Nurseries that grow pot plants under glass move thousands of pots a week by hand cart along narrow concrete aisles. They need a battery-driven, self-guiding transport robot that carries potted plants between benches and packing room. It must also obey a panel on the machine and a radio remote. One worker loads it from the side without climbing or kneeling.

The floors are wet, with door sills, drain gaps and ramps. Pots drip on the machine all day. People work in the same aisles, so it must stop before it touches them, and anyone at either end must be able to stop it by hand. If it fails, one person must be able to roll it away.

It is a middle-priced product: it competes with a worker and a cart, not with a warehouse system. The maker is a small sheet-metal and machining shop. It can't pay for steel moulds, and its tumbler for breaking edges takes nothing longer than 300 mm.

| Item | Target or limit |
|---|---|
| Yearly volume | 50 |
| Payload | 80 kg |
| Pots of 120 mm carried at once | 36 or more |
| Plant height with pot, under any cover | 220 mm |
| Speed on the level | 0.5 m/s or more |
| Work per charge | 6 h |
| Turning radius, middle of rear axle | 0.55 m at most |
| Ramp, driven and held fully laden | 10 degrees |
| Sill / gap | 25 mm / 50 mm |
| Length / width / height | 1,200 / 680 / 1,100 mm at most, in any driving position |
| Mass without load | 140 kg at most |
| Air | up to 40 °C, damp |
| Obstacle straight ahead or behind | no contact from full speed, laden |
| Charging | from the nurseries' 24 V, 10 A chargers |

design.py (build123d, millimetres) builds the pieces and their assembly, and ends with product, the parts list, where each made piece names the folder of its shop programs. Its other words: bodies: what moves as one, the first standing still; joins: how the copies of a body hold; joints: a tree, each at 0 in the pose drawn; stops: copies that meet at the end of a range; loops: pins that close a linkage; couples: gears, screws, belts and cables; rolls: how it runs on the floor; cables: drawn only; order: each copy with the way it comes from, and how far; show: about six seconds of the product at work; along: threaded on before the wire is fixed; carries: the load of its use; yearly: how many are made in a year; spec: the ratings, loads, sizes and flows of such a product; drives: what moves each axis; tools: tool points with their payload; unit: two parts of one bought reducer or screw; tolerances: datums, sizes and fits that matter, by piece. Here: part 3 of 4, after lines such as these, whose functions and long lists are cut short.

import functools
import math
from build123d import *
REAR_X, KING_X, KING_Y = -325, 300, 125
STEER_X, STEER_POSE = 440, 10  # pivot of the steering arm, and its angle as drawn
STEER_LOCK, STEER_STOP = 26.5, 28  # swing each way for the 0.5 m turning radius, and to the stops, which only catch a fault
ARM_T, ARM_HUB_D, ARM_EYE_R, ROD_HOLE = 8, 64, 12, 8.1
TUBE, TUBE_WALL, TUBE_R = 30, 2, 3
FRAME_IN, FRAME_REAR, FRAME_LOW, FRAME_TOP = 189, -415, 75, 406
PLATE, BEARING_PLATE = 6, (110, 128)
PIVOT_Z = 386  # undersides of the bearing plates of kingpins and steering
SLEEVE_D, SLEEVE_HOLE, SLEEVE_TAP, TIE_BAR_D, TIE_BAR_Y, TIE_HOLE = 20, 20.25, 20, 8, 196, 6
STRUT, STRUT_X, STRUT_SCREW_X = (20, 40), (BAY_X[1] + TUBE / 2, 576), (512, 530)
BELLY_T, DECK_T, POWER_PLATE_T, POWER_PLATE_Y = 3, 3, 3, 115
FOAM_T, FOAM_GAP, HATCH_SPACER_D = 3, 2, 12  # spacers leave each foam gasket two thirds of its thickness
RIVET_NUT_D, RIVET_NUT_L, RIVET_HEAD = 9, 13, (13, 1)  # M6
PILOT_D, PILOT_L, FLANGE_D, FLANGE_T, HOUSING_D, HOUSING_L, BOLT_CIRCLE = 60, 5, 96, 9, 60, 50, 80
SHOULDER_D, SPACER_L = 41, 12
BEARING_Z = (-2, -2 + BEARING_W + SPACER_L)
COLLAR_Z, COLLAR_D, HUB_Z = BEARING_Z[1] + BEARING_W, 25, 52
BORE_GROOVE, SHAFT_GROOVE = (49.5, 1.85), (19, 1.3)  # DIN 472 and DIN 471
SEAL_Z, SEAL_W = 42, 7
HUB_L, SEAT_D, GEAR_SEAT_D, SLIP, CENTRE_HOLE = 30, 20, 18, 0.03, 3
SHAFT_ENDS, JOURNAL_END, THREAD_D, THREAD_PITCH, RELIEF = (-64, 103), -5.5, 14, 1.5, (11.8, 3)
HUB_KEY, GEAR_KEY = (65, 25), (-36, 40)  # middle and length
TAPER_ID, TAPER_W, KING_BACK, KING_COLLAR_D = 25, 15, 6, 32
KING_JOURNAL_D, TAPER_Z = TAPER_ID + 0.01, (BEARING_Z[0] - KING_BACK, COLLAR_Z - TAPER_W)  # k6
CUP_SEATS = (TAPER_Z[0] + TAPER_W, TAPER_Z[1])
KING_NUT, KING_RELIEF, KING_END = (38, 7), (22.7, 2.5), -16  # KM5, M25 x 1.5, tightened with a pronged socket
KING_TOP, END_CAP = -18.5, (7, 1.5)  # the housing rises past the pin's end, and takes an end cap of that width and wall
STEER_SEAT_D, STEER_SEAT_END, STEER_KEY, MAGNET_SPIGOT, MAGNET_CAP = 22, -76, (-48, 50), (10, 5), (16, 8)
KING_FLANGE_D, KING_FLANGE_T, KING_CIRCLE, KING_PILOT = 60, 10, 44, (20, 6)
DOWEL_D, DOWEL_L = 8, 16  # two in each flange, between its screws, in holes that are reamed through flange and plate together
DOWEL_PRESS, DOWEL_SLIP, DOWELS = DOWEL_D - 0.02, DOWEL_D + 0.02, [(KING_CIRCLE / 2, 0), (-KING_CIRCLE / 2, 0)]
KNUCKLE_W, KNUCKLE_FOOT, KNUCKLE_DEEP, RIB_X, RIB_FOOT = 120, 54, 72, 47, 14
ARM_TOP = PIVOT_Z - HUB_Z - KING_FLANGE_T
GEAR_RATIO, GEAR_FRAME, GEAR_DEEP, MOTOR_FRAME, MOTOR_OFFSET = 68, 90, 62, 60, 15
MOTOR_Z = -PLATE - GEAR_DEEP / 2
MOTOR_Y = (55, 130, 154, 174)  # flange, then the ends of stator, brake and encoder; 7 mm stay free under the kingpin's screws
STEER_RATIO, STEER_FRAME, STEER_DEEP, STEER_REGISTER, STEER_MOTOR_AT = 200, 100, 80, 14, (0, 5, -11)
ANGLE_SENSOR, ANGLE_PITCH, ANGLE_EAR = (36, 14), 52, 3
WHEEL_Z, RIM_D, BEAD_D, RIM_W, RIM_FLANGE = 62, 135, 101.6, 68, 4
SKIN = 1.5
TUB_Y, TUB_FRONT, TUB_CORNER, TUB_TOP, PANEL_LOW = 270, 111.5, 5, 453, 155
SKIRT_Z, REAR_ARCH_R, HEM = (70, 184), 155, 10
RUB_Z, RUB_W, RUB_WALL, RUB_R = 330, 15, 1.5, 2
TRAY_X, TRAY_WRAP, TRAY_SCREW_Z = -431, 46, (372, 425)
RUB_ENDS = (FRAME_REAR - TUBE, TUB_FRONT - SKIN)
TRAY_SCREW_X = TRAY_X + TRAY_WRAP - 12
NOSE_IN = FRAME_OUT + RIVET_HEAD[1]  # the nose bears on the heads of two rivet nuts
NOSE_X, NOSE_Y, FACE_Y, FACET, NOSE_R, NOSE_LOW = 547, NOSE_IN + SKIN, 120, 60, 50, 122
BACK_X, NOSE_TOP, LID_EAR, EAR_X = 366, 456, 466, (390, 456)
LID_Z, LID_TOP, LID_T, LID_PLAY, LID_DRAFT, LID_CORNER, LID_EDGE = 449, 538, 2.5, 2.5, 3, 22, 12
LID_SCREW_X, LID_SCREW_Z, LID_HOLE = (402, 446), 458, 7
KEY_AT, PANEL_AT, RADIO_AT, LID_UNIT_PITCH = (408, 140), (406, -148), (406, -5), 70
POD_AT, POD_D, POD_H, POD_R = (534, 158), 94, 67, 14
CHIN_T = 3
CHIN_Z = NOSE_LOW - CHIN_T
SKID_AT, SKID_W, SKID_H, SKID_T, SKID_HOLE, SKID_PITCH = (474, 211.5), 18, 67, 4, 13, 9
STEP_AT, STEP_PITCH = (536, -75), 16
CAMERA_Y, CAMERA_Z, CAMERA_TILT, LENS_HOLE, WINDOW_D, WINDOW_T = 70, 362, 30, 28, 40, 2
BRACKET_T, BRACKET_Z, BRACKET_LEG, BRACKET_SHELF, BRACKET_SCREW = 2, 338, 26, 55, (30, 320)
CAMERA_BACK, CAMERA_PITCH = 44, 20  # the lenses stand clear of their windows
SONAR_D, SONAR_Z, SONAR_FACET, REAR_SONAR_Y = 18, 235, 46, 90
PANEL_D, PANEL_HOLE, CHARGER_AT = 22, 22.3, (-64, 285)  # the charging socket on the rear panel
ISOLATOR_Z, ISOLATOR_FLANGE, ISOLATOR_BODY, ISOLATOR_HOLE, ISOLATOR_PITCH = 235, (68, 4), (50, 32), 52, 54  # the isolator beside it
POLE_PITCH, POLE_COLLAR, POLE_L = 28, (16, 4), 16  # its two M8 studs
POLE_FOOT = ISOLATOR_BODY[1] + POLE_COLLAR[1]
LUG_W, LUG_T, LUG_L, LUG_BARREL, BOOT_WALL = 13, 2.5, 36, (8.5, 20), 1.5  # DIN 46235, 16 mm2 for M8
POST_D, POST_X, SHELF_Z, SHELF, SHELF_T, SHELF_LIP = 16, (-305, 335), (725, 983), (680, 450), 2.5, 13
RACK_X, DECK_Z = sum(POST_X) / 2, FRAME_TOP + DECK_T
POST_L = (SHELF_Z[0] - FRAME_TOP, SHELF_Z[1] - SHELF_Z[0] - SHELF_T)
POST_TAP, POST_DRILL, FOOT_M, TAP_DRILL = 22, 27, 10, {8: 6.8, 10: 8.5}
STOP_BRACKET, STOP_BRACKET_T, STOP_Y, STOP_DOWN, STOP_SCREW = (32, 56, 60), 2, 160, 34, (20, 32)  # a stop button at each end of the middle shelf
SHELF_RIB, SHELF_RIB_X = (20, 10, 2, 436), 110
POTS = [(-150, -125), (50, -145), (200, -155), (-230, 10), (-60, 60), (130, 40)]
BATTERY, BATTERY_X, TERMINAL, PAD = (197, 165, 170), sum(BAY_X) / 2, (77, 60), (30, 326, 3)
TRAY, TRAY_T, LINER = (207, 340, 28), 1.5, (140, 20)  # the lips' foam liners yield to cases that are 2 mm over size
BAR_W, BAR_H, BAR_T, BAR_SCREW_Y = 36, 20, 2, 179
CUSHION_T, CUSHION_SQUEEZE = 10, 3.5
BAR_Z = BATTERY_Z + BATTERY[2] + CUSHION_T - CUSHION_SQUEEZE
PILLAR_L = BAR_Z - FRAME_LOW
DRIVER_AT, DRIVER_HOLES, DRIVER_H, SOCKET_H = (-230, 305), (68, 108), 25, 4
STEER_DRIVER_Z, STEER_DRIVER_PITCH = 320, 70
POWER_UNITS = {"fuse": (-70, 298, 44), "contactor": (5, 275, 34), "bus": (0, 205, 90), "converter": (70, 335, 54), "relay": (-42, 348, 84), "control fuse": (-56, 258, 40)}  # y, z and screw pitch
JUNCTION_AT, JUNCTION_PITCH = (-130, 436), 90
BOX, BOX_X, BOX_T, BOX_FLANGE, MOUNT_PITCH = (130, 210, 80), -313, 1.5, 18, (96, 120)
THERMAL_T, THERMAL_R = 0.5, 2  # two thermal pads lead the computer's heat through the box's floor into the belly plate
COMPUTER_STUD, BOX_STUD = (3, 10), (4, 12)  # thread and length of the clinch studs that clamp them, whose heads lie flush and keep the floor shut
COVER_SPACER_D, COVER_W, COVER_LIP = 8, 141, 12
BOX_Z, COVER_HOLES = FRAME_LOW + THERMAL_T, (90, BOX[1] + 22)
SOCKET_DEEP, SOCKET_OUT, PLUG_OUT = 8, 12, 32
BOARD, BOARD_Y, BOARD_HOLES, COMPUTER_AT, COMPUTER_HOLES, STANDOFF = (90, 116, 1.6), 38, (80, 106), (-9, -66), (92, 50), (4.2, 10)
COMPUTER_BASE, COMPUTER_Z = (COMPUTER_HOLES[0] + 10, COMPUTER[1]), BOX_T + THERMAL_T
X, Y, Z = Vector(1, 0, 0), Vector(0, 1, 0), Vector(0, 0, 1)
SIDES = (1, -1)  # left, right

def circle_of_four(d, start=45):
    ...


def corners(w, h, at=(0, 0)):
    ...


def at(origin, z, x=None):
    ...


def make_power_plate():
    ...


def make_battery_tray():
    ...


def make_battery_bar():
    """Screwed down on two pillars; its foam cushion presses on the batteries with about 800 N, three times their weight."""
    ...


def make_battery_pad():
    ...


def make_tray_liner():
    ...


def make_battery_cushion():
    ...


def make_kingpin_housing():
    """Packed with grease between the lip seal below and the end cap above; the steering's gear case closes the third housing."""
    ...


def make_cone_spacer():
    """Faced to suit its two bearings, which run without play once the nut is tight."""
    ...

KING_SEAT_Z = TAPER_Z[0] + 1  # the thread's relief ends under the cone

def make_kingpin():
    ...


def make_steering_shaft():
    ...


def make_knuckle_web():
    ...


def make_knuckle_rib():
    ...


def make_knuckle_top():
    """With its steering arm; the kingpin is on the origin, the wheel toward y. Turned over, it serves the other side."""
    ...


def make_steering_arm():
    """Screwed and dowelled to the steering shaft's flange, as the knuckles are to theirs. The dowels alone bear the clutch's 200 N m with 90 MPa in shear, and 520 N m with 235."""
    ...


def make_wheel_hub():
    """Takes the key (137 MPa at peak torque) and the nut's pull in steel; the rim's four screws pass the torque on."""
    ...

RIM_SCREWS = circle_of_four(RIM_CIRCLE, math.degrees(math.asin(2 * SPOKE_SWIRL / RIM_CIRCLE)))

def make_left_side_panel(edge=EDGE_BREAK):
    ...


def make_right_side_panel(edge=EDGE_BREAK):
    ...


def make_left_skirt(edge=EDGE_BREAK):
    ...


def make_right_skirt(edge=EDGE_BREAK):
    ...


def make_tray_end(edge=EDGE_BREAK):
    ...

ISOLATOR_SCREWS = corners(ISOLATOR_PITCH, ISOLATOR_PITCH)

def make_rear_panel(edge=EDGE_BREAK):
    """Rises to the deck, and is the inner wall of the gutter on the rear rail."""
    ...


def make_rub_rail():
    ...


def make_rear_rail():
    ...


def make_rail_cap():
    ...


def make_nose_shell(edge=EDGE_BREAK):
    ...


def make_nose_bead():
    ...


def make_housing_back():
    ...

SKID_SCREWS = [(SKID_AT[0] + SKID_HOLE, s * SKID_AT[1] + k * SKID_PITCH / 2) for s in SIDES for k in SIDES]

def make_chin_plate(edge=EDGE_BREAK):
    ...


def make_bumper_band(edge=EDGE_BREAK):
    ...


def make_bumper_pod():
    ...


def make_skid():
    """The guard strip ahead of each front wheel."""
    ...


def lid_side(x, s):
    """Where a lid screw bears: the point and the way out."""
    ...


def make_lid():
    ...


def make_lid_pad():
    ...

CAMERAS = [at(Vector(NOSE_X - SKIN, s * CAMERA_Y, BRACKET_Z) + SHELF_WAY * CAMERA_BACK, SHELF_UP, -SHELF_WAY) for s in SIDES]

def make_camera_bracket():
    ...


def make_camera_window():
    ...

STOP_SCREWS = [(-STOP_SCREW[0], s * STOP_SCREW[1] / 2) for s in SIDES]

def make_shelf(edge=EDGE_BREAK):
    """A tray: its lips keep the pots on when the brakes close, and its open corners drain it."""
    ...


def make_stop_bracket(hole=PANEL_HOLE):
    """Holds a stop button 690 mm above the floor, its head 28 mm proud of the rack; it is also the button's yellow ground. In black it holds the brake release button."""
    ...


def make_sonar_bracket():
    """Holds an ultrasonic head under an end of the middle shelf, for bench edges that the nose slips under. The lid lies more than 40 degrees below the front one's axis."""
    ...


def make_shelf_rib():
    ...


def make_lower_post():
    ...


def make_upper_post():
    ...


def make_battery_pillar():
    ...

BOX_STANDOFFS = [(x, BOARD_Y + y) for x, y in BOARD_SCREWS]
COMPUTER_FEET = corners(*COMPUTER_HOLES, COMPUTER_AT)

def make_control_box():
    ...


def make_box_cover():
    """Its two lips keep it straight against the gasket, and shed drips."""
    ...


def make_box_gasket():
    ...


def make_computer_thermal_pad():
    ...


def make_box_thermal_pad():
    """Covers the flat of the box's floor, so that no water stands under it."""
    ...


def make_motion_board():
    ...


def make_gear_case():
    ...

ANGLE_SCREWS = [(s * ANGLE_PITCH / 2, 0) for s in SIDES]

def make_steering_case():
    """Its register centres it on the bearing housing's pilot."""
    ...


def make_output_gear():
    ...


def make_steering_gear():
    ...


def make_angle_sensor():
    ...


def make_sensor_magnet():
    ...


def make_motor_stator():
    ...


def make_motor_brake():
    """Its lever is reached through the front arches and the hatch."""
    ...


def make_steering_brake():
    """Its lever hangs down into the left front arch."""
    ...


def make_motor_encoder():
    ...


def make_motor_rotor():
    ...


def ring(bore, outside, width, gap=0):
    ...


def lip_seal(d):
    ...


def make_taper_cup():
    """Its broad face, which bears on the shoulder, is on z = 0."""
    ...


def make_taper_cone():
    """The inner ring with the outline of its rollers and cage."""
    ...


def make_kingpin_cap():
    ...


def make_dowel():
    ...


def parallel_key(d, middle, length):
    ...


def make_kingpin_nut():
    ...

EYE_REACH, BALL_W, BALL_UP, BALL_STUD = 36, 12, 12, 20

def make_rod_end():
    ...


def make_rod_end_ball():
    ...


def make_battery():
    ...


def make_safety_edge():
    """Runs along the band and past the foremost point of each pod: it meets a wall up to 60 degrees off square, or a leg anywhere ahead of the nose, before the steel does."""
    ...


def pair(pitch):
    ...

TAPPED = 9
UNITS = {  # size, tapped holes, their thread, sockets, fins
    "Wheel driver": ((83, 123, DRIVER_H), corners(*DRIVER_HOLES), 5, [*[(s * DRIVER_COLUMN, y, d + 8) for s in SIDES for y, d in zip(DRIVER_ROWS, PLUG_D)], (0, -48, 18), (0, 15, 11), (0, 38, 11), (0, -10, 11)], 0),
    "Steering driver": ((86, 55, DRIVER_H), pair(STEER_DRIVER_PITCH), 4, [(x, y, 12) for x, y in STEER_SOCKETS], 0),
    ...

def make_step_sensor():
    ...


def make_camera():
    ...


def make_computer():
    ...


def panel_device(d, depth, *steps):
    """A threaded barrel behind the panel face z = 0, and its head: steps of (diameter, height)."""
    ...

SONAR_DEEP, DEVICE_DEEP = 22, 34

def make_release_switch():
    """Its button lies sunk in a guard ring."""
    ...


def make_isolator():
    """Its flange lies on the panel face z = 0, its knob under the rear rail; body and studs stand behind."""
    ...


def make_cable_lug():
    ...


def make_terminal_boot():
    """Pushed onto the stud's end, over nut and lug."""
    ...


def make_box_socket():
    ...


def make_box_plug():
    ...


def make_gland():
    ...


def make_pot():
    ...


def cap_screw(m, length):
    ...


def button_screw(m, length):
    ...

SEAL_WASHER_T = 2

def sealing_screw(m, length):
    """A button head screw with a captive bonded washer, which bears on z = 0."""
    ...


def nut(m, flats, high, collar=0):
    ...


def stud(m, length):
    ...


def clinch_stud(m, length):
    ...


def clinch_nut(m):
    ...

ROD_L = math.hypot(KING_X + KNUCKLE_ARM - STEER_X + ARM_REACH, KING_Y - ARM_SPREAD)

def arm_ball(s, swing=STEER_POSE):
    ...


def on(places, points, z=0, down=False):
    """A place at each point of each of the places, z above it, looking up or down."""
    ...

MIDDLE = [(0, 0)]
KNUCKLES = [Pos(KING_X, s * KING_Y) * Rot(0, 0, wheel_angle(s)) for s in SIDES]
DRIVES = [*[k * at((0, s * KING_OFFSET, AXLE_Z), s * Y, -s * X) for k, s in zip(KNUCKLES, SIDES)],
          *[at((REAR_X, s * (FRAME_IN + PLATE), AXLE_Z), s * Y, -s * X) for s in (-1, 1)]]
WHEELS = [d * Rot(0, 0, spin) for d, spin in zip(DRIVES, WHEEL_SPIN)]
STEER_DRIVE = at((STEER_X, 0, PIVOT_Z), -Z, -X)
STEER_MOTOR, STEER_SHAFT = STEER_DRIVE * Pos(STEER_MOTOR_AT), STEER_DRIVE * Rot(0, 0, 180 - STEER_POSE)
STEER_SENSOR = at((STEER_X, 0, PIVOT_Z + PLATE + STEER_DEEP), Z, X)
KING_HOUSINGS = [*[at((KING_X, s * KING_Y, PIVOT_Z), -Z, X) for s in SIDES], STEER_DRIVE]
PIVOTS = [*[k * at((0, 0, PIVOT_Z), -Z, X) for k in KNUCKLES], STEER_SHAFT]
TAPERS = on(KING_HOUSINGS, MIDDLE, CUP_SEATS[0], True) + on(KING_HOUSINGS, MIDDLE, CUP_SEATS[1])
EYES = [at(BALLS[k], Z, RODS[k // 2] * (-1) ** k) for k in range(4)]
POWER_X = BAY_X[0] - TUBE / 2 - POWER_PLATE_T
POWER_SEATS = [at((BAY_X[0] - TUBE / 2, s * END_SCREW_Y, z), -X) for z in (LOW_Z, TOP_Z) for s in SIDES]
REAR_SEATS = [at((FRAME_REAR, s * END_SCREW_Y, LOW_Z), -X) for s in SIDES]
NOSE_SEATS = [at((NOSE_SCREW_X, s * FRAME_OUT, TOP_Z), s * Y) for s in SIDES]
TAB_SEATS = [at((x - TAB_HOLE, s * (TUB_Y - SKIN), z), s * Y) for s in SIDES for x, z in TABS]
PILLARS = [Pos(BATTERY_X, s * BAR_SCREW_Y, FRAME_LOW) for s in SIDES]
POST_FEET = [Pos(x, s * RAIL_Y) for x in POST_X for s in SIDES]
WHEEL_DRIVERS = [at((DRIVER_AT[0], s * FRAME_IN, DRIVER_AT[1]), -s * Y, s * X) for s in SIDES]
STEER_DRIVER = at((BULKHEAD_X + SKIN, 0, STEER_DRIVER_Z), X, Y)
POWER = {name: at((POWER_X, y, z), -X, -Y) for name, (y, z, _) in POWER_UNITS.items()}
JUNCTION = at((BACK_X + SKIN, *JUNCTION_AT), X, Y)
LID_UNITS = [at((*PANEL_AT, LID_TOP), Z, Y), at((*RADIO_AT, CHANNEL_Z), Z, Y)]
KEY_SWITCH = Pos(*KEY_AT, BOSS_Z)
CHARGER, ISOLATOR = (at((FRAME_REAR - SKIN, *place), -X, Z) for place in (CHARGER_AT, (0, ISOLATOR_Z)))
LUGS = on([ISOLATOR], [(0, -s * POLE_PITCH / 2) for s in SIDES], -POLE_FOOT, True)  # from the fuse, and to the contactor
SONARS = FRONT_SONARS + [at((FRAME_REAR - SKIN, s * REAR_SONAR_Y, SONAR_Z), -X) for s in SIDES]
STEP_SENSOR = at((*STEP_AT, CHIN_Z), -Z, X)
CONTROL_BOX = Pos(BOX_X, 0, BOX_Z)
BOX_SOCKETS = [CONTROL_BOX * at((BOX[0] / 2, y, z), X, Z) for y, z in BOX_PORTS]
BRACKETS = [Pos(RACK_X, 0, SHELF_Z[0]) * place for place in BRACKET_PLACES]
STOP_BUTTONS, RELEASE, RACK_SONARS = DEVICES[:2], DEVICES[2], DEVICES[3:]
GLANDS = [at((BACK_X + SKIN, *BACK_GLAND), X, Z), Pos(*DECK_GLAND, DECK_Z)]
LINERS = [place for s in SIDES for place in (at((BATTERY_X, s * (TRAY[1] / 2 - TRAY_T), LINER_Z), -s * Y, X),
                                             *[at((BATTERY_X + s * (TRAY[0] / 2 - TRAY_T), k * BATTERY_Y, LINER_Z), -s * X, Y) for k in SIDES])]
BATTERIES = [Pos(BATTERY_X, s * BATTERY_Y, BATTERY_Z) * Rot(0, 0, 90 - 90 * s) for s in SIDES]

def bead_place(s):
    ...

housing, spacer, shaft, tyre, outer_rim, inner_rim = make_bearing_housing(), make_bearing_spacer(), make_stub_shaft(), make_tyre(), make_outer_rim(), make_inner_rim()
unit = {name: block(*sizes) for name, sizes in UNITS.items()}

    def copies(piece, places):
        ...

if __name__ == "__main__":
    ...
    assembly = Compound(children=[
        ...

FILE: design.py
        *copies(ring(SHOULDER_D, BORE_GROOVE[0], 1.75, 8), on(DRIVES, MIDDLE, COLLAR_Z)),  # Bore circlip
        *copies(lip_seal(COLLAR_D), on(DRIVES, MIDDLE, SEAL_Z)),  # Lip seal
        *copies(ring(SHAFT_GROOVE[0], COLLAR_D, 1.2, 3), on(DRIVES, MIDDLE, BEARING_Z[0] - 1.2)),  # Shaft circlip
        *copies(shaft, WHEELS),  # Stub shaft
        *copies(parallel_key(GEAR_SEAT_D, *GEAR_KEY), WHEELS),  # Gear key
        *copies(parallel_key(SEAT_D, *HUB_KEY), WHEELS),  # Hub key
        *copies(ring(15, 28, 2.5), on(WHEELS, MIDDLE, HUB_Z + HUB_L)),  # Hub washer
        *copies(nut(THREAD_D, 21, 12.8, 4.2), on(WHEELS, MIDDLE, HUB_Z + HUB_L + 2.5)),  # Hub nut
        *copies(make_gear_case(), DRIVES),  # Gear case
        *copies(make_output_gear(), WHEELS),  # Output gear
        *copies(make_motor_stator(), DRIVES),  # Motor stator
        *copies(make_motor_rotor(), DRIVES),  # Motor rotor
        *copies(make_motor_brake(), DRIVES),  # Motor brake
        *copies(make_motor_encoder(), DRIVES),  # Motor encoder
        *copies(cap_screw(8, 30), on([*DRIVES, STEER_DRIVE], circle_of_four(BOLT_CIRCLE), FLANGE_T)),  # Drive screw
        *copies(make_wheel_hub(), WHEELS),  # Wheel hub
        *copies(outer_rim, WHEELS),  # Outer rim
        *copies(inner_rim, WHEELS),  # Inner rim
        *copies(tyre, on(WHEELS, MIDDLE, WHEEL_Z)),  # Tyre
        *copies(cap_screw(6, 20), on(WHEELS, RIM_SCREWS, HUB_Z, True)),  # Rim screw

        *copies(make_kingpin_housing(), KING_HOUSINGS),  # Kingpin housing
        *copies(make_taper_cup(), TAPERS),  # Taper cup
        *copies(make_taper_cone(), TAPERS),  # Taper cone
        *copies(make_cone_spacer(), on(KING_HOUSINGS, MIDDLE, CUP_SEATS[0])),  # Cone spacer
        *copies(make_kingpin_cap(), on(KING_HOUSINGS[:2], MIDDLE, KING_TOP)),  # Kingpin cap
        *copies(lip_seal(KING_COLLAR_D), on(KING_HOUSINGS, MIDDLE, SEAL_Z)),  # Kingpin seal
        *copies(make_kingpin_nut(), on(PIVOTS, MIDDLE, TAPER_Z[0], True)),  # Kingpin nut
        *copies(make_kingpin(), PIVOTS[:2]),  # Kingpin
        *copies(cap_screw(8, 25), on(KING_HOUSINGS[:2], circle_of_four(BOLT_CIRCLE), FLANGE_T)),  # Housing screw
        *copies(nut(8, 13, 6.8, 2.4), on(KING_HOUSINGS[:2], circle_of_four(BOLT_CIRCLE), -PLATE, True)),  # Housing nut
        *copies(make_knuckle_web(), DRIVES[:2]),  # Knuckle web
        *copies(make_knuckle_rib(), [d * at((x, 0, -PLATE), X, -Z) for d in DRIVES[:2] for x in (RIB_X, -RIB_X - PLATE)]),  # Knuckle rib
        *copies(make_knuckle_top(), [k * at((0, 0, ARM_TOP - ARM_T / 2), s * Z, X) for k, s in zip(KNUCKLES, SIDES)]),  # Knuckle top
        *copies(button_screw(8, 16), on(PIVOTS, circle_of_four(KING_CIRCLE), HUB_Z + KING_FLANGE_T + ARM_T)),  # Kingpin screw
        *copies(make_dowel(), on(PIVOTS, DOWELS, HUB_Z + KING_FLANGE_T + ARM_T - DOWEL_L)),  # Kingpin dowel
        STEER_SHAFT * make_steering_shaft(),  # Steering shaft-1
        STEER_SHAFT * parallel_key(STEER_SEAT_D, *STEER_KEY),  # Steering key-1
        STEER_DRIVE * make_steering_case(),  # Steering case-1
        STEER_SHAFT * make_steering_gear(),  # Steering gear-1
        STEER_MOTOR * make_motor_stator(),  # Steering stator-1
        STEER_MOTOR * make_motor_rotor(),  # Steering rotor-1
        STEER_MOTOR * make_steering_brake(),  # Steering brake-1
        STEER_MOTOR * make_motor_encoder(),  # Steering encoder-1
        STEER_SHAFT * Pos(0, 0, STEER_SEAT_END) * make_sensor_magnet(),  # Sensor magnet-1
        STEER_SENSOR * make_angle_sensor(),  # Angle sensor-1
        *copies(button_screw(4, 10), on([STEER_SENSOR], ANGLE_SCREWS, ANGLE_EAR)),  # Sensor screw
        Pos(STEER_X, 0, ARM_TOP - ARM_T) * Rot(0, 0, STEER_POSE) * make_steering_arm(),  # Steering arm-1
        *copies(make_rod_end(), EYES),  # Rod end
        *copies(make_rod_end_ball(), EYES),  # Rod end ball
        *copies(nut(8, 13, 6.8, 2.4), on(EYES, MIDDLE, -BALL_UP - ARM_T, True)),  # Ball nut
        *copies(stud(8, 70), [e * at((ROD_L / 2 + 35, 0, 0), X) for e in EYES[::2]]),  # Track rod
        *copies(nut(8, 13, 4), [e * at((EYE_REACH, 0, 0), X, Y) for e in EYES]),  # Rod nut

        make_left_side_panel(),  # Left side panel-1
        make_right_side_panel(),  # Right side panel-1
        make_left_skirt(),  # Left skirt-1
        make_right_skirt(),  # Right skirt-1
        make_tray_end(),  # Tray end-1
        at((FRAME_REAR - SKIN, 0, 0), X, Y) * make_rear_panel(),  # Rear panel-1
        at((FRAME_REAR - SKIN - TUBE / 2, 0, RUB_Z), Z, Y) * make_rear_rail(),  # Rear rail-1
        *copies(make_rub_rail(), [Pos(sum(RUB_ENDS) / 2, s * (TUB_Y + RUB_W / 2), RUB_Z) for s in SIDES]),  # Rub rail
        *copies(make_rail_cap(), [at((x, s * (TUB_Y + RUB_W / 2), RUB_Z), way, Y) for s in SIDES for x, way in zip(RUB_ENDS, (-X, X))]),  # Rail cap
        make_nose_shell(),  # Nose shell-1
        *copies(make_nose_bead(), [bead_place(s) for s in SIDES]),  # Nose bead
        at((BACK_X, 0, 0), X, Y) * make_housing_back(),  # Housing back-1
        Pos(0, 0, CHIN_Z) * make_chin_plate(),  # Chin plate-1
        Pos(0, 0, CHIN_Z) * make_bumper_band(),  # Bumper band-1
        Pos(0, 0, CHIN_Z) * make_safety_edge(),  # Safety edge-1
        *copies(clinch_nut(6), [Pos(x, 0, NOSE_LOW) for x in STRUT_SCREW_X]),  # Clinch nut M6
        *copies(cap_screw(6, 50), [at((x, 0, CHIN_Z - STRUT[1]), -Z) for x in STRUT_SCREW_X]),  # Strut screw
        *copies(make_bumper_pod(), [Pos(POD_AT[0], s * POD_AT[1], CHIN_Z - POD_H) for s in SIDES]),  # Bumper pod
        *copies(make_skid(), [Pos(SKID_AT[0], s * SKID_AT[1], CHIN_Z) for s in SIDES]),  # Skid
        *copies(button_screw(4, 8), [at((x, y, CHIN_Z - SKID_T), -Z) for x, y in SKID_SCREWS]),  # Skid screw
        *copies(button_screw(5, 6), [at((TRAY_SCREW_X, s * (TUB_Y + SKIN), z), s * Y) for s in SIDES for z in TRAY_SCREW_Z]),  # Tray screw
        *copies(clinch_nut(5), [*[at((TRAY_SCREW_X, s * (TUB_Y - SKIN), z), -s * Y) for s in SIDES for z in TRAY_SCREW_Z], *[at((x, s * NOSE_IN, LID_SCREW_Z), -s * Y) for s in SIDES for x in LID_SCREW_X]]),  # Clinch nut M5
        *copies(button_screw(6, 12), [*on(REAR_SEATS, MIDDLE, SKIN), *on(NOSE_SEATS, MIDDLE, RIVET_HEAD[1] + SKIN),
                                      *[seat * Pos(0, 0, SKIN + SKIN * (seat.position.Z < SKIRT_Z[1])) for seat in TAB_SEATS]]),  # Body screw
        make_lid(),  # Lid-1
        *copies(make_lid_pad(), [at((sum(LID_SCREW_X) / 2, s * NOSE_Y, LID_SCREW_Z), s * Y, X) for s in SIDES]),  # Lid pad
        *copies(sealing_screw(5, 12), [at(*lid_side(x, s)) for s in SIDES for x in LID_SCREW_X]),  # Lid screw

        *copies(make_lower_post(), on(POST_FEET, MIDDLE, FRAME_TOP)),  # Lower post
        *copies(make_upper_post(), on(POST_FEET, MIDDLE, SHELF_Z[0] + SHELF_T)),  # Upper post
        *copies(stud(FOOT_M, 35), on(POST_FEET, MIDDLE, FRAME_TOP + 19)),  # Foot stud
        *copies(stud(8, 35), on(POST_FEET, MIDDLE, SHELF_Z[0] + (35 + SHELF_T) / 2)),  # Post stud
        *copies(button_screw(8, 20), on(POST_FEET, MIDDLE, SHELF_Z[1] + SHELF_T)),  # Post screw
        *copies(make_shelf(), [Pos(RACK_X, 0, z) for z in SHELF_Z]),  # Shelf
        *copies(make_shelf_rib(), [at((RACK_X + s * SHELF_RIB_X, 0, z), -Z, Y) for z in SHELF_Z for s in SIDES]),  # Shelf rib
        *copies(make_stop_bracket(), BRACKETS[:2]),  # Stop bracket
        BRACKETS[2] * make_stop_bracket(),  # Release bracket-1
        *copies(make_sonar_bracket(), BRACKETS[3:]),  # Sonar bracket
        *copies(button_screw(4, 8), on(BRACKETS, STOP_SCREWS, SHELF_T)),  # Bracket screw
        *copies(panel_device(PANEL_D, DEVICE_DEEP, (29, 6), (18, 10), (40, 12)), STOP_BUTTONS),  # Stop button
        RELEASE * make_release_switch(),  # Release switch-1
        *copies(make_gland(), GLANDS),  # Gland
        *copies(make_pot(), [Pos(x, y, SHELF_Z[0] + SHELF_T) for x, y in POTS]),  # Pot

        Pos(BATTERY_X, 0, FRAME_LOW) * make_battery_tray(),  # Battery tray-1
        *copies(make_battery(), BATTERIES),  # Battery
        *copies(make_battery_pad(), [Pos(BATTERY_X + s * 75, 0, FRAME_LOW + TRAY_T) for s in SIDES]),  # Battery pad
        *copies(make_tray_liner(), LINERS),  # Tray liner
        Pos(BATTERY_X, 0, BAR_Z - CUSHION_T) * make_battery_cushion(),  # Battery cushion-1
        *copies(make_battery_pillar(), PILLARS),  # Battery pillar
        Pos(BATTERY_X, 0, BAR_Z) * make_battery_bar(),  # Battery bar-1
        *copies(button_screw(8, 20), on(PILLARS, MIDDLE, -BELLY_T, True) + on(PILLARS, MIDDLE, PILLAR_L + BAR_T)),  # Battery screw
        *copies(unit["Wheel driver"], WHEEL_DRIVERS),  # Wheel driver
        *copies(button_screw(5, 12), on(WHEEL_DRIVERS, corners(*DRIVER_HOLES), -PLATE, True)),  # Driver screw
        STEER_DRIVER * unit["Steering driver"],  # Steering driver-1
        at((POWER_X, 0, 0), X, Y) * make_power_plate(),  # Power plate-1
        *copies(button_screw(6, 16), on(POWER_SEATS, MIDDLE, POWER_PLATE_T)),  # Plate screw
        POWER["fuse"] * unit["Fuse holder"],  # Fuse holder-1
        POWER["control fuse"] * unit["Control fuse holder"],  # Control fuse holder-1
        POWER["contactor"] * unit["Contactor"],  # Contactor-1
        POWER["bus"] * unit["Bus block"],  # Bus block-1
        POWER["converter"] * unit["Converter"],  # Converter-1
        POWER["relay"] * unit["Safety relay"],  # Safety relay-1
        *copies(button_screw(4, 10), [p for name, place in POWER.items() for p in on([place], pair(POWER_UNITS[name][2]), -POWER_PLATE_T, True)]),  # Power screw
        JUNCTION * unit["Junction box"],  # Junction box-1
        LID_UNITS[0] * unit["Switch panel"],  # Switch panel-1
        LID_UNITS[1] * unit["Radio receiver"],  # Radio receiver-1
        STEP_SENSOR * make_step_sensor(),  # Step sensor-1
        *copies(make_camera(), CAMERAS),  # Camera
        *copies(button_screw(4, 8), [*on([STEER_DRIVER], pair(STEER_DRIVER_PITCH), -SKIN, True), *on([JUNCTION], pair(JUNCTION_PITCH), -SKIN, True), *on(LID_UNITS, pair(LID_UNIT_PITCH), -LID_T, True),
                                     *on([STEP_SENSOR * Rot(0, 0, 90)], pair(STEP_PITCH), -CHIN_T, True), *on([c * Rot(0, 0, 90) for c in CAMERAS], pair(CAMERA_PITCH), -BRACKET_T, True),
                                     *[at((NOSE_X, s * BRACKET_SCREW[0], BRACKET_SCREW[1]), X) for s in SIDES]]),  # Unit screw
        make_camera_bracket(),  # Camera bracket-1
        *copies(make_camera_window(), [at((NOSE_X - SKIN, s * CAMERA_Y, CAMERA_Z), -X) for s in SIDES]),  # Camera window
        *copies(panel_device(SONAR_D, SONAR_DEEP, (23, 2.5)), SONARS + RACK_SONARS),  # Ultrasonic head
        *copies(nut(SONAR_D, 24, 4), on(SONARS, MIDDLE, -SKIN, True) + on(RACK_SONARS, MIDDLE, -STOP_BRACKET_T, True)),  # Sensor nut
        ISOLATOR * make_isolator(),  # Isolator-1
        *copies(button_screw(5, 16), on([ISOLATOR], ISOLATOR_SCREWS, ISOLATOR_FLANGE[1])),  # Isolator screw
        *copies(nut(5, 8, 4.7, 1.5), on([ISOLATOR], ISOLATOR_SCREWS, -SKIN, True)),  # Isolator nut
        *copies(make_cable_lug(), LUGS),  # Cable lug
        *copies(nut(8, 13, 6.8), on(LUGS, MIDDLE, LUG_T)),  # Terminal nut
        *copies(make_terminal_boot(), LUGS),  # Terminal boot
        CHARGER * panel_device(PANEL_D, DEVICE_DEEP, (30, 3), (25, 9)),  # Charging socket-1
        KEY_SWITCH * panel_device(PANEL_D, DEVICE_DEEP, (26, 2), (16, 3)),  # Key switch-1
        *copies(nut(PANEL_D, 27, 4), on([CHARGER], MIDDLE, -SKIN, True) + on([KEY_SWITCH], MIDDLE, -LID_T, True) + on([*STOP_BUTTONS, RELEASE], MIDDLE, -STOP_BRACKET_T, True)),  # Panel nut

        CONTROL_BOX * make_control_box(),  # Control box-1
        CONTROL_BOX * Pos(0, 0, BOX[2] + FOAM_GAP - FOAM_T) * make_box_gasket(),  # Box gasket-1
        CONTROL_BOX * at((0, 0, BOX[2] + FOAM_GAP + BOX_T), -Z, X) * make_box_cover(),  # Box cover-1
        *copies(ring(4.3, COVER_SPACER_D, FOAM_GAP), on([CONTROL_BOX], corners(*COVER_HOLES), BOX[2])),  # Cover spacer
        *copies(button_screw(4, 8), on([CONTROL_BOX], corners(*COVER_HOLES), BOX[2] + FOAM_GAP + BOX_T)),  # Cover screw
        *copies(clinch_nut(4), [*on([CONTROL_BOX], corners(*COVER_HOLES), BOX[2] - BOX_T, True), *[at((NOSE_X - SKIN - BRACKET_T, s * BRACKET_SCREW[0], BRACKET_SCREW[1]), -X) for s in SIDES],
                                *on(BRACKETS, STOP_SCREWS, -STOP_BRACKET_T, True)]),  # Clinch nut M4
        CONTROL_BOX * Pos(0, 0, -THERMAL_T) * make_box_thermal_pad(),  # Box thermal pad-1
        *copies(clinch_stud(*BOX_STUD), on([CONTROL_BOX], corners(*MOUNT_PITCH), BOX_T, True)),  # Box stud
        *copies(nut(4, 7, 3.2, 1.8), on([CONTROL_BOX], corners(*MOUNT_PITCH), -THERMAL_T - BELLY_T, True)),  # Box nut
        *copies(ring(3, *STANDOFF), on([CONTROL_BOX], BOX_STANDOFFS)),  # Standoff
        CONTROL_BOX * Pos(0, BOARD_Y, STANDOFF[1]) * make_motion_board(),  # Motion board-1
        CONTROL_BOX * Pos(*COMPUTER_AT, BOX_T) * make_computer_thermal_pad(),  # Computer thermal pad-1
        CONTROL_BOX * Pos(*COMPUTER_AT, COMPUTER_Z) * make_computer(),  # Computer-1
        *copies(clinch_stud(*COMPUTER_STUD), on([CONTROL_BOX], COMPUTER_FEET)),  # Computer stud
        *copies(nut(3, 5.5, 2.4, 1.6), on([CONTROL_BOX], COMPUTER_FEET, COMPUTER_Z + BOARD[2])),  # Computer nut
        *copies(button_screw(3, 6), on([CONTROL_BOX], BOX_STANDOFFS, STANDOFF[1] + BOARD[2])),  # Board screw
        *copies(make_box_socket(), BOX_SOCKETS),  # Box socket
        *copies(make_box_plug(), BOX_SOCKETS),  # Box plug
        *copies(nut(12, 18, 6), on(BOX_SOCKETS + GLANDS[:1], MIDDLE, -SKIN, True) + on(GLANDS[1:], MIDDLE, -DECK_T, True)),  # Gland nut
    ])


# ================================================================ the product

def n(name, *numbers):
    return [f"{name}-{k}" for k in numbers]


def span(name, first, last):
    return n(name, *range(first, last + 1))

def four(name, k):
    """The k-th set of four."""
    return span(name, 4 * k - 3, 4 * k)


def way(place, local=Z):
    return [round(v, 6) for v in (place * Pos(local)).position - place.position]


def point(place, x=0, y=0, z=0):
    return (place * Pos(x, y, z)).position


def put(names, source=Z, travel=60):
    return {"put": [names] if isinstance(names, str) else names, "from": list(source), "travel": travel}


def thread_in(names, *moves):
    """For what has to find its way in: the moves, from its place outward."""
    return {"put": [names] if isinstance(names, str) else names, "path": [list(move) for move in moves]}


def each(names, source=Z, travel=60):
    return [put(name, source, travel) for name in names]


def group(name, steps, source=Z, travel=60):
    return [{"group": name, "steps": steps}, put("@" + name, source, travel)]


def first(name):
    return {"put": [name]}


def female(m, points, deep, z=0, pitch=None):
    return [{"male": False, "d": m, "pitch": pitch or {4: 0.7, 5: 0.8, 6: 1, 8: 1.25, 10: 1.5}[m], "from": [x, y, z], "to": [x, y, z + deep]} for x, y in points]


def male(d, pitch, start, end):
    return [{"male": True, "d": d, "pitch": pitch, "from": [0, 0, start], "to": [0, 0, end]}]


def barrel(d, deep):
    return male(d, 1, 0, -deep)


def made(material, finish, *names, **more):
    return {name: {"folder": name.lower().replace(" ", "_"), "material": material, "finish": finish, **more} for name in names}


def standard(size, *names):
    """Screws are zinc plated, for the damp of a greenhouse; those without a locking nut go in with medium thread lock."""
    return {name: {"bought": size, **({"finish": "zinc steel"} if name.endswith("screw") else {})} for name in names}


def bought(what, finish, material, grams, **more):
    return {"bought": what, "finish": finish, "material": material, "grams": grams, **more}


def cased(name, what, finish, grams, material="aluminium 6061-T6"):
    return {name: bought(what, finish, material, grams, threads=female(UNITS[name][2], UNITS[name][1], TAPPED))}


def sealing(name, m, pitch, length, grams):
    what = f"button head screw M{m} x {length} with captive bonded sealing washer"
    return {name: bought(what, "zinc steel", "bolt steel 23MnB4", grams, threads=male(m, pitch, 0, SEAL_WASHER_T - length))}


ORANGE, BLACK, STEEL, ALU = "#e8560a paint", "black paint", "mild steel S235", "aluminium 6061-T6"
# Four brakes of 0.3 N m hold 630 N at the tyres, against 345 N of the laden robot on 10 degrees, and stop it at about 0.3 g, which pots and rack bear.
GEARMOTOR = "brushless motor 24 V 200 W 3000 rpm with 68:1 hypoid gearbox, spring brake 0.3 N m with latching hand release and lever switch, and 1024-line encoder, IP65"
STEER_GEARMOTOR = "brushless motor 24 V 200 W 3000 rpm with 200:1 hypoid gearbox, output slip clutch 200 N m, spring brake 1 N m with latching hand release and lever switch, and 1024-line encoder, IP65"
TAPER, ROD_END = "taper roller bearing 32005 X, 25 x 47 x 15, cup 11.5 wide, open", "ball joint rod end SQ8-RS, M8 female with M8 ball stud"
pieces = {
    **made(STEEL, BLACK, "Top rail", "Cross tube", "Front cross tube", "Bottom rail", "Upright", "Drive plate", "Bearing plate", "Bulkhead", "Body tab", "Tie bar", "Cable duct", "Steering stop", "Bumper strut"),
    **made(STEEL, "grey paint", "Knuckle web", "Knuckle rib", "Knuckle top", "Steering arm"),
    **made("steel DC01", ORANGE, "Left side panel", "Right side panel", "Left skirt", "Right skirt", "Tray end", "Rear panel", "Rail cap", "Nose shell", "Housing back", "Bumper band", "Bumper pod"),
    **made(STEEL, ORANGE, "Rear rail", "Rub rail", "Nose bead"),
    **made(STEEL, "zinc steel", "Skid", "Battery bar"),
    **made("ABS", ORANGE, "Lid"),
    **made("aluminium 5052-H32", "aluminium", "Power plate", "Camera bracket", "Control box", "Box cover"),
    **made("aluminium 5052-H32", BLACK, "Deck", "Hatch", "Shelf", "Belly plate", "Battery tray", "Sonar bracket"),
    **made("aluminium 5052-H32", "yellow paint", "Stop bracket"),
    **made("aluminium 5052-H32", BLACK, "Release bracket", folder="stop_bracket"),
    **made("aluminium 6063-T6", BLACK, "Shelf rib"),
    **made(ALU, BLACK, "Inner rim"),
    **made(ALU, "aluminium", "Bearing housing", "Kingpin housing", "Bearing spacer", "Inner spacer", "Cone spacer", "Outer rim"),
    **made("steel C45", "zinc steel", "Stub shaft", "Wheel hub"),
    **made("alloy steel 42CrMo4", "zinc steel", "Kingpin", "Steering shaft", threads=male(TAPER_ID, THREAD_PITCH, KING_END, KING_SEAT_Z - KING_RELIEF[1])),  # from bar that is sold quenched and tempered
    **made("rubber EPDM", "black rubber", "Battery pad"),
    **made("foam", "black rubber", "Battery cushion", "Tray liner", "Box gasket", "Hatch gasket", "Lid pad"),  # closed-cell EPDM
    **made("silicone", "grey rubber", "Computer thermal pad", "Box thermal pad"),  # ceramic-filled silicone on glass cloth, 3 W/m K
    **made("acrylic", "clear", "Camera window"),
    **made("FR4", "green", "Motion board"),
    **made(STEEL, BLACK, "Post sleeve", threads=female(FOOT_M, MIDDLE, -SLEEVE_TAP)),
    **made(STEEL, ORANGE, "Chin plate", threads=female(4, SKID_SCREWS, CHIN_T)),
    **made(ALU, BLACK, "Lower post", threads=female(FOOT_M, MIDDLE, POST_TAP) + female(8, MIDDLE, -POST_TAP, POST_L[0])),
    **made(ALU, BLACK, "Upper post", threads=female(8, MIDDLE, POST_TAP) + female(8, MIDDLE, -POST_TAP, POST_L[1])),
    **made(ALU, BLACK, "Battery pillar", threads=female(8, MIDDLE, POST_TAP) + female(8, MIDDLE, -POST_TAP, PILLAR_L)),

    "Gear case": bought(GEARMOTOR, "aluminium", "aluminium A380", 1000, threads=female(8, circle_of_four(BOLT_CIRCLE), -18, -PLATE)),
    "Output gear": bought(GEARMOTOR, "steel", "case-hardening steel 16MnCr5", 520),
    "Motor stator": bought(GEARMOTOR, BLACK, ALU, 800),
    "Motor rotor": bought(GEARMOTOR, "steel", "steel C45", 330),
    "Motor brake": bought(GEARMOTOR, "dark grey paint", STEEL, 300),
    "Motor encoder": bought(GEARMOTOR, "black plastic", "PA6-GF30", 80),
    "Steering case": bought(STEER_GEARMOTOR, "aluminium", "aluminium A380", 1800, threads=female(8, circle_of_four(BOLT_CIRCLE), -18, -PLATE) + female(4, ANGLE_SCREWS, TAPPED, -PLATE - STEER_DEEP)),
    "Steering gear": bought(STEER_GEARMOTOR, "steel", "case-hardening steel 16MnCr5", 680),
    "Steering stator": bought(STEER_GEARMOTOR, BLACK, ALU, 800),
    "Steering rotor": bought(STEER_GEARMOTOR, "steel", "steel C45", 330),
    "Steering brake": bought(STEER_GEARMOTOR, "dark grey paint", STEEL, 300),
    "Steering encoder": bought(STEER_GEARMOTOR, "black plastic", "PA6-GF30", 80),
    "Angle sensor": bought("absolute magnetic angle sensor 5 V, 14 bit, IP67", "black plastic", "PBT-GF30", 30),
    "Sensor magnet": bought("diametric magnet in an aluminium cap, 16 x 8, for a 10 mm shaft", "aluminium", ALU, 5),
    "Taper cup": bought(TAPER, "steel", "bearing steel 100Cr6", 40),
    "Taper cone": bought(TAPER, "steel", "bearing steel 100Cr6", 70),
    "Kingpin nut": bought("lock nut KM5, M25 x 1.5, with thread lock", "blackened steel", "steel C45", 28, threads=female(TAPER_ID, MIDDLE, KING_NUT[1], pitch=THREAD_PITCH)),
    "Kingpin seal": bought("rotary lip seal 32 x 47 x 7 NBR", "black rubber", "rubber NBR", 12),
    "Kingpin cap": bought("bore end cap 47 x 7, NBR on a steel shell", "black rubber", "rubber NBR", 14),
    "Steering key": bought("parallel key DIN 6885 A 6 x 6 x 50", "steel", "steel C45", 14),
    "Tyre": bought("3.00-4 foam-filled tyre, block tread, 130 kg", "black rubber", "rubber NR", 1500),
    "Lip seal": bought("rotary lip seal 25 x 47 x 7 NBR", "black rubber", "rubber NBR", 14),
    "Bore circlip": bought("circlip DIN 472 47 x 1.75", "blackened steel", "spring steel", 7, flexible=True),
    "Shaft circlip": bought("circlip DIN 471 20 x 1.2", "blackened steel", "spring steel", 2),
    "Gear key": bought("parallel key DIN 6885 A 6 x 6 x 40", "steel", "steel C45", 11),
    "Hub key": bought("parallel key DIN 6885 A 6 x 6 x 25", "steel", "steel C45", 7),
    "Rod end": bought(ROD_END, "zinc steel", "steel C45", 38, threads=[{"male": False, "d": 8, "pitch": 1.25, "from": [EYE_REACH, 0, 0], "to": [EYE_REACH - 17, 0, 0]}]),
    "Rod end ball": bought(ROD_END, "zinc steel", "steel C45", 26, threads=male(8, 1.25, -BALL_UP - 4, -BALL_UP - BALL_STUD)),
    "Rivet nut M6": bought("flush rivet nut M6, knurled", "zinc steel", "cold-heading steel C10C", 3, threads=female(6, MIDDLE, -RIVET_NUT_L)),  # drawn without the bulge that setting gives it
    "Flat rivet nut": bought("flat-head rivet nut M6, knurled", "zinc steel", "cold-heading steel C10C", 4, threads=female(6, MIDDLE, -RIVET_NUT_L - RIVET_HEAD[1], RIVET_HEAD[1])),
    "Hatch spacer": bought("spacer 7.5 x 12 x 2", "steel", "stainless steel 304", 1),
    **sealing("Hatch screw", 6, 1, 20, 7), **sealing("Deck screw", 6, 1, 16, 6), **sealing("Lid screw", 5, 0.8, 12, 4),
    "Cover spacer": bought("spacer 4.3 x 8 x 2", "nickel", "brass C360", 0.6),
    "Grommet": bought("rubber edge grommet strip for 1.5 mm sheet, 100 long", "black rubber", "rubber EPDM", 8),
    "Battery": bought("sealed lead-acid battery 12 V 45 Ah with two folding handles", "dark grey plastic", "ABS", 14000),  # its lugs, their screws and boots are not drawn
    **cased("Wheel driver", "dual brushless motor driver 24 V 2 x 20 A, CAN, with safe torque off, safe speed and direction outputs, precharge, brake outputs, brake release input and lever switch loop, IP65", "blue paint", 380),
    **cased("Steering driver", "brushless motor driver 24 V 20 A, CAN, with safe torque off, precharge, brake output, brake release input, lever switch loop and absolute sensor input, IP65", "blue paint", 190),
    **cased("Fuse holder", "sealed two-way fuse holder with fuses of 100 and 15 A, IP65", "black plastic", 90, "PA6-GF30"),
    **cased("Control fuse holder", "sealed two-way blade fuse holder with fuses of 2 and 3 A, IP65", "black plastic", 45, "PA6-GF30"),
    **cased("Contactor", "sealed DC contactor 24 V 150 A with mirror contact and terminal boots, coil 12 V 0.4 A with suppressor, IP67", "black plastic", 380, "PA6-GF30"),
    **cased("Bus block", "sealed two-pole bus block 150 A with blade fuses of 40, 40 and 20 A, IP65", "red plastic", 150, "PA6-GF30"),
    **cased("Safety relay", "configurable two-channel safety relay 12 V with inputs for stop buttons, safety edge, seven ultrasonic heads, brake levers, speed and direction, "
            "monitored reset, contactor feedback and through terminals 24 V 3 A, IP65", "yellow plastic", 220, "PA6-GF30"),
    "Safety edge": bought("self-adhesive flexible safety edge 30 x 10, 380 long, 8.2 kOhm, IP67", "#e8560a rubber", "rubber EPDM", 100),
    **cased("Converter", "DC-DC converter 24 V to 12 V 10 A, fused, with 21 V cut-off, IP67", "aluminium", 270),
    **cased("Junction box", "sensor junction box, 12 ports, IP67", "yellow plastic", 110, "PA6-GF30"),
    **cased("Switch panel", "sealed switch panel: start, mode and reset, 12 V", "#10141f plastic", 110, "ABS"),
    **cased("Radio receiver", "2.4 GHz remote-control receiver 5 V, IP65", "#14284f plastic", 90, "ABS"),
    "Step sensor": bought("infrared step sensor 12 V, IP67", "black plastic", "ABS", 70, threads=female(4, [(0, s * STEP_PITCH / 2) for s in SIDES], TAPPED)),
    "Camera": bought("USB camera 5 V with lens and M12 lead, IP65", BLACK, ALU, 80, threads=female(4, [(0, s * CAMERA_PITCH / 2) for s in SIDES], TAPPED)),
    "Computer": bought("fanless vision computer 12 V 12 W, solid state, cooled through its base, rated to 70 C", "dark grey paint", ALU, 350),
    "Ultrasonic head": bought("wide-beam ultrasonic sensor M18 x 1, 12 V, with distance output and self-tested switching output, IP67", "#f08a3c plastic", "PBT-GF30", 20, threads=barrel(SONAR_D, SONAR_DEEP)),
    "Sensor nut": bought("lock nut M18 x 1", "nickel", "brass C360", 6, threads=female(SONAR_D, MIDDLE, 4, pitch=1)),
    "Stop button": bought("latching emergency stop button 22 mm, three break contacts 3 A, potted leads, IP67", "red plastic", "PA6", 45, threads=barrel(PANEL_D, DEVICE_DEEP)),
    "Release switch": bought("guarded hold-to-run push button 22 mm, one make and two break contacts 24 V 3 A, potted lead, IP67", "blue plastic", "PA6", 40, threads=barrel(PANEL_D, DEVICE_DEEP)),
    "Isolator": bought("flange-mounted battery isolator switch 24 V 150 A, 68 x 68, two M8 studs 28 apart, with panel gasket, IP66", "red plastic", "PA6-GF30", 190,
                       threads=[{"male": True, "d": 8, "pitch": 1.25, "from": [0, s * POLE_PITCH / 2, -POLE_FOOT], "to": [0, s * POLE_PITCH / 2, -POLE_FOOT - POLE_L]} for s in SIDES]),
    "Cable lug": bought("tinned tube lug DIN 46235, 16 mm2, M8", "nickel", "copper", 12),
    "Terminal boot": bought("push-on terminal boot for an M8 stud", "red rubber", "rubber EPDM", 5),
    "Charging socket": bought("charging socket 22 mm, 24 V 10 A, with interlock pin and cap, IP67", "nickel", "zinc", 40, threads=barrel(PANEL_D, DEVICE_DEEP)),
    "Key switch": bought("key switch 22 mm, 3 A, IP65", "black plastic", "zinc", 45, threads=barrel(PANEL_D, DEVICE_DEEP)),
    "Panel nut": bought("panel nut M22 x 1", "nickel", "brass C360", 7, threads=female(PANEL_D, MIDDLE, 4, pitch=1)),
    "Box socket": bought("keyed M12 panel socket with pigtail, IP67", "nickel", "brass C360", 12, threads=male(12, 1.5, 0, -SOCKET_DEEP) + male(12, 1, 3, SOCKET_OUT)),
    "Box plug": bought("keyed M12 cable plug, IP67", "black plastic", "PA6", 12, threads=female(12, MIDDLE, SOCKET_OUT - 4, 4, pitch=1)),
    "Pot": bought("plant pot 12 cm", "#8f3a26 plastic", "PP", 40, prop=True),

    **standard("BEARING 6204", "Bearing outer ring", "Bearing inner ring"),
    **standard("ISO7089 M14", "Hub washer"), **standard("ISO10511 M14x1.5", "Hub nut"),
    **standard("ISO7040 M8", "Housing nut", "Ball nut"), **standard("ISO4035 M8", "Rod nut"), **standard("ISO4032 M8", "Terminal nut"), **standard("ISO2338 8x16", "Kingpin dowel"),
    **standard("ROD M8x70", "Track rod"), **standard("ROD M8x35", "Post stud"), **standard("ROD M10x35", "Foot stud"),
    **standard("ISO4762 M8x30", "Drive screw"), **standard("ISO4762 M8x25", "Housing screw"), **standard("ISO4762 M6x50", "Strut screw"),
    **standard("ISO4762 M6x20", "Rim screw"), **standard("ISO7380 M8x20", "Post screw", "Battery screw"), **standard("ISO7380 M8x16", "Kingpin screw"),
    **standard("ISO7380 M6x16", "Belly screw", "Plate screw"), **standard("ISO7380 M6x12", "Body screw"),
    **standard("ISO7380 M5x16", "Isolator screw"), **standard("ISO7040 M5", "Isolator nut"),
    **standard("ISO7380 M5x12", "Driver screw"), **standard("ISO7380 M5x6", "Tray screw"), **standard("ISO7380 M4x10", "Power screw", "Sensor screw"),
    **standard("ISO7380 M4x8", "Unit screw", "Cover screw", "Skid screw", "Bracket screw"),
    **standard("STUD M4x12", "Box stud"), **standard("ISO10511 M4", "Box nut"), **standard("STUD M3x10", "Computer stud"), **standard("ISO10511 M3", "Computer nut"),
    **standard("ISO7380 M3x6", "Board screw"), **standard("STANDOFF M3x10", "Standoff"),  # the standoffs are blind, to keep the box shut, but drawn tapped through
    **standard("CLINCH M6", "Clinch nut M6"), **standard("CLINCH M5", "Clinch nut M5"), **standard("CLINCH M4", "Clinch nut M4"),
    **standard("GLAND M12", "Gland"), **standard("ISO4035 M12x1.5", "Gland nut"),
}

# Wheel drives 1 to 4; pivots 1 to 3 are the left and right kingpins and the steering shaft.
AXES = ("front left wheel", "front right wheel", "rear right wheel", "rear left wheel")
CARRIERS = ("left knuckle", "right knuckle", "frame", "frame")
HAND, PINS = ("left", "right"), ("Kingpin-1", "Kingpin-2", "Steering shaft-1")
FRONT_TUBES = n("Front cross tube", 1, 2)
STEERING_CASE = [f"Steering {name}-1" for name in ("case", "stator", "brake", "encoder")]


def copy_of_each(k, *names):
    return [f"{name}-{k}" for name in names]


def wheel_drive(k):
    """What is fixed to the plate that carries it."""
    return [*copy_of_each(k, "Bearing housing", "Bearing spacer", "Bore circlip", "Lip seal"), *n("Bearing outer ring", k, k + 4), *motor_case(k), *four("Drive screw", k)]


def motor_case(k):
    return copy_of_each(k, "Gear case", "Motor stator", "Motor brake", "Motor encoder")


def dowels(k):
    return n("Kingpin dowel", 2 * k - 1, 2 * k)


def pivot_parts(k):
    return [PINS[k - 1], *n("Taper cone", k, k + 3), *copy_of_each(k, "Cone spacer", "Kingpin nut"), *four("Kingpin screw", k), *dowels(k)]


def ball_parts(k):
    return copy_of_each(k, "Rod end ball", "Ball nut")


bodies = {"frame": ["Top rail-1"], "steering": [*copy_of_each(1, "Steering arm", "Steering key", "Steering gear", "Sensor magnet"), *pivot_parts(3), *ball_parts(1), *ball_parts(3)],
          "steering rotor": ["Steering rotor-1"]}
for k, hand in enumerate(HAND, 1):
    bodies[f"{hand} knuckle"] = [f"Knuckle web-{k}", f"Knuckle top-{k}", *n("Knuckle rib", 2 * k - 1, 2 * k), *pivot_parts(k), *wheel_drive(k), *ball_parts(2 * k)]
    bodies[f"{hand} track rod"] = [f"Track rod-{k}", *n("Rod end", 2 * k - 1, 2 * k), *n("Rod nut", 2 * k - 1, 2 * k)]
for k, axis in enumerate(AXES, 1):
    bodies[f"{axis} rotor"] = [f"Motor rotor-{k}"]
    bodies[axis] = [*copy_of_each(k, "Outer rim", "Inner rim", "Tyre", "Wheel hub", "Stub shaft", "Gear key", "Hub key", "Hub washer", "Hub nut", "Output gear", "Inner spacer", "Shaft circlip"),
                    *four("Rim screw", k), *n("Bearing inner ring", k, k + 4)]


def rotor_joint(axis, carrier, motor):
    return {"name": f"{axis} rotor", "type": "hinge", "on": carrier, "moves": f"{axis} rotor", "at": list(point(motor, MOTOR_OFFSET, MOTOR_Y[0], MOTOR_Z)), "axis": way(motor, Y)}


joints = [{"name": "steering", "type": "hinge", "on": "frame", "moves": "steering", "at": [STEER_X, 0, PIVOT_Z], "axis": [0, 0, 1], "range": [-STEER_STOP - STEER_POSE, STEER_STOP - STEER_POSE]},
          rotor_joint("steering", "frame", STEER_MOTOR)]
for hand, s in zip(HAND, SIDES):
    joints += [{"name": f"{hand} kingpin", "type": "hinge", "on": "frame", "moves": f"{hand} knuckle", "at": [KING_X, s * KING_Y, PIVOT_Z], "axis": [0, 0, 1]},
               {"name": f"{hand} track rod", "type": "hinge", "on": "steering", "moves": f"{hand} track rod", "at": list(arm_ball(s)), "axis": [0, 0, 1]}]
for axis, carrier, place, s in zip(AXES, CARRIERS, DRIVES, (1, -1, -1, 1)):
    joints += [{"name": axis, "type": "hinge", "on": carrier, "moves": axis, "at": list(point(place, z=WHEEL_Z)), "axis": way(place, s * Z)}, rotor_joint(axis, carrier, place)]


def joined(kind, one, others):
    return [[other, one, kind] for other in others]


joins = [  # the frame, the knuckles and the rails are MIG welded; the body's sheets are TIG stitched, and the skirts, shelf ribs and battery tray spot welded
    *[j for k in (1, 2) for j in (
        *joined("weld", f"Top rail-{k}", [*span("Cross tube", 4, 6), *FRONT_TUBES, *n("Upright", k, k + 2), f"Drive plate-{k}", f"Bearing plate-{k}", *n("Post sleeve", k, k + 2)]),
        *joined("weld", f"Tie bar-{k}", n("Upright", k, k + 2)), *joined("weld", f"Steering stop-{k}", [FRONT_TUBES[1], "Bearing plate-3"]),
        *joined("weld", f"Bottom rail-{k}", [*n("Cross tube", 2, 3), *n("Upright", k, k + 2)]),
        *joined("weld", f"Drive plate-{k}", ["Cross tube-1", f"Upright-{k}"]),
        *joined("weld", f"Bearing plate-{k}", FRONT_TUBES),
        *joined("weld", f"Upright-{k}", n("Body tab", 3 * k - 2)), *joined("weld", f"Upright-{k + 2}", ["Bulkhead-1", *n("Body tab", 3 * k - 1, 3 * k)]),
        *joined("weld", f"Knuckle web-{k}", [f"Knuckle top-{k}", *n("Knuckle rib", 2 * k - 1, 2 * k)]), *joined("weld", f"Knuckle top-{k}", n("Knuckle rib", 2 * k - 1, 2 * k)),
        *joined("weld", f"{HAND[k - 1].title()} side panel-1", [f"{HAND[k - 1].title()} skirt-1", "Rear panel-1", "Nose shell-1", f"Rub rail-{k}"]),
        *joined("weld", f"Rub rail-{k}", ["Rear rail-1", *n("Rail cap", 2 * k - 1, 2 * k)]),
        ["Nose shell-1", f"Nose bead-{k}", "weld"], ["Chin plate-1", f"Bumper pod-{k}", "weld"], ["Nose shell-1", f"Camera window-{k}", "glue"],
        *joined("weld", f"Shelf-{k}", n("Shelf rib", 2 * k - 1, 2 * k)),
        *joined("press", f"{HAND[k - 1].title()} side panel-1", n("Clinch nut M5", 2 * k - 1, 2 * k)),
        *joined("crimp", f"Top rail-{k}", [f"Flat rivet nut-{k}", *span("Rivet nut M6", 22 + 3 * k, 24 + 3 * k)]),
        *joined("press", f"Stop bracket-{k}", n("Clinch nut M4", 2 * k + 5, 2 * k + 6)), [f"Lid pad-{k}", "Nose shell-1", "glue"],
        [f"Kingpin cap-{k}", f"Kingpin housing-{k}", "press"], [f"Terminal boot-{k}", "Isolator-1", "press"], ["Safety edge-1", f"Bumper pod-{k}", "glue"])],
    ["Bumper strut-1", "Cross tube-3", "weld"], ["Safety edge-1", "Bumper band-1", "glue"], *joined("glue", "Hatch-1", ["Hatch gasket-1", *span("Hatch spacer", 1, 6)]),
    ["Bearing plate-3", FRONT_TUBES[1], "weld"], ["Rear panel-1", "Rear rail-1", "weld"], ["Chin plate-1", "Bumper band-1", "weld"],
    *joined("weld", "Bulkhead-1", n("Cross tube", 3, 6)), *joined("weld", "Nose shell-1", ["Housing back-1", "Chin plate-1"]),
    *[j for k, tube in enumerate((4, 5, 6, 1, 2, 3, 2, 5, 1)) for j in joined("crimp", f"Cross tube-{tube}", n("Rivet nut M6", 2 * k + 1, 2 * k + 2))],
    *[[f"Rivet nut M6-{18 + k}", f"Body tab-{k}", "crimp"] for k in range(1, 7)], *joined("weld", "Cable duct-1", FRONT_TUBES),
    *joined("press", "Nose shell-1", span("Clinch nut M5", 5, 8)), *joined("press", "Chin plate-1", n("Clinch nut M6", 1, 2)),
    *joined("press", "Control box-1", span("Clinch nut M4", 1, 4) + span("Standoff", 1, 6) + span("Computer stud", 1, 4) + span("Box stud", 1, 4)), *joined("press", "Camera bracket-1", n("Clinch nut M4", 5, 6)),
    *joined("press", "Release bracket-1", n("Clinch nut M4", 11, 12)),
    *[j for k in (1, 2) for j in joined("press", f"Sonar bracket-{k}", n("Clinch nut M4", 2 * k + 11, 2 * k + 12))],
    *joined("snap", "Bulkhead-1", n("Grommet", 1, 2)),
    ["Battery tray-1", "Belly plate-1", "weld"], *joined("glue", "Battery tray-1", n("Battery pad", 1, 2) + span("Tray liner", 1, 6)), ["Battery cushion-1", "Battery bar-1", "glue"], ["Box gasket-1", "Box cover-1", "glue"],
    *[j for k in range(1, 5) for j in (*joined("press", f"Bearing housing-{k}", [*n("Bearing outer ring", k, k + 4), f"Lip seal-{k}"]), [f"Shaft circlip-{k}", f"Stub shaft-{k}", "snap"],
                                       *joined("press", f"Stub shaft-{k}", [*n("Bearing inner ring", k, k + 4), f"Gear key-{k}", f"Hub key-{k}"]))],
    *[j for k, pin in enumerate(PINS, 1) for j in (*joined("press", f"Kingpin housing-{k}", [*n("Taper cup", k, k + 3), f"Kingpin seal-{k}"]), *joined("press", pin, n("Taper cone", k, k + 3) + dowels(k)))],
    ["Steering key-1", "Steering shaft-1", "press"], ["Sensor magnet-1", "Steering shaft-1", "glue"],
    *joined("rests", "Shelf-1", span("Pot", 1, len(POTS))),
]


def drive(k):
    """The bearing unit is built on the bench and goes into its plate, the gearmotor slides on its shaft from behind, and four screws clamp both."""
    out = Vector(way(DRIVES[k - 1]))
    steps = [first(f"Bearing housing-{k}"), put(copy_of_each(k, "Bearing outer ring", "Bearing inner ring"), out, 70), put(copy_of_each(k, "Bearing spacer", "Inner spacer"), out),
             put(copy_of_each(k + 4, "Bearing outer ring", "Bearing inner ring"), out), put(f"Bore circlip-{k}", out, 20), put(f"Lip seal-{k}", out, 20),
             put(f"Stub shaft-{k}", out, 125), put(f"Shaft circlip-{k}", -out, 70), put(copy_of_each(k, "Gear key", "Hub key"), way(WHEELS[k - 1], X), 10)]
    past_strut = [110 * Vector(way(DRIVES[k - 1], X))] if k < 3 else []
    return [*group(f"bearing unit {k}", steps, out, 75), thread_in([*motor_case(k), f"Output gear-{k}", f"Motor rotor-{k}"], -62 * out, *past_strut, -310 * Z), put(four("Drive screw", k), out, 35)]


def wheel(k):
    out = Vector(way(DRIVES[k - 1]))
    steps = [first(f"Outer rim-{k}"), put(f"Tyre-{k}", -out, 90), *each(copy_of_each(k, "Inner rim", "Wheel hub"), -out), put(four("Rim screw", k), -out)]
    return group(f"wheel {k}", steps, out, 90) + each(copy_of_each(k, "Hub washer", "Hub nut"), out, 30)


def pivot_unit(k, *more):
    """Built on the bench, and put into its plate from below."""
    steps = [first(f"Kingpin housing-{k}"), put(copy_of_each(k + 3, "Taper cup", "Taper cone"), -Z), put(f"Kingpin seal-{k}", -Z, 20),
             *group(f"pin {k}", [first(PINS[k - 1]), put(dowels(k), -Z, 20)], -Z, 135),
             put(f"Cone spacer-{k}", Z, 110), put(copy_of_each(k, "Taper cup", "Taper cone"), Z, 95), put(f"Kingpin nut-{k}", Z, 80), *more]
    return group(f"pivot unit {k}", steps, -Z, 90)
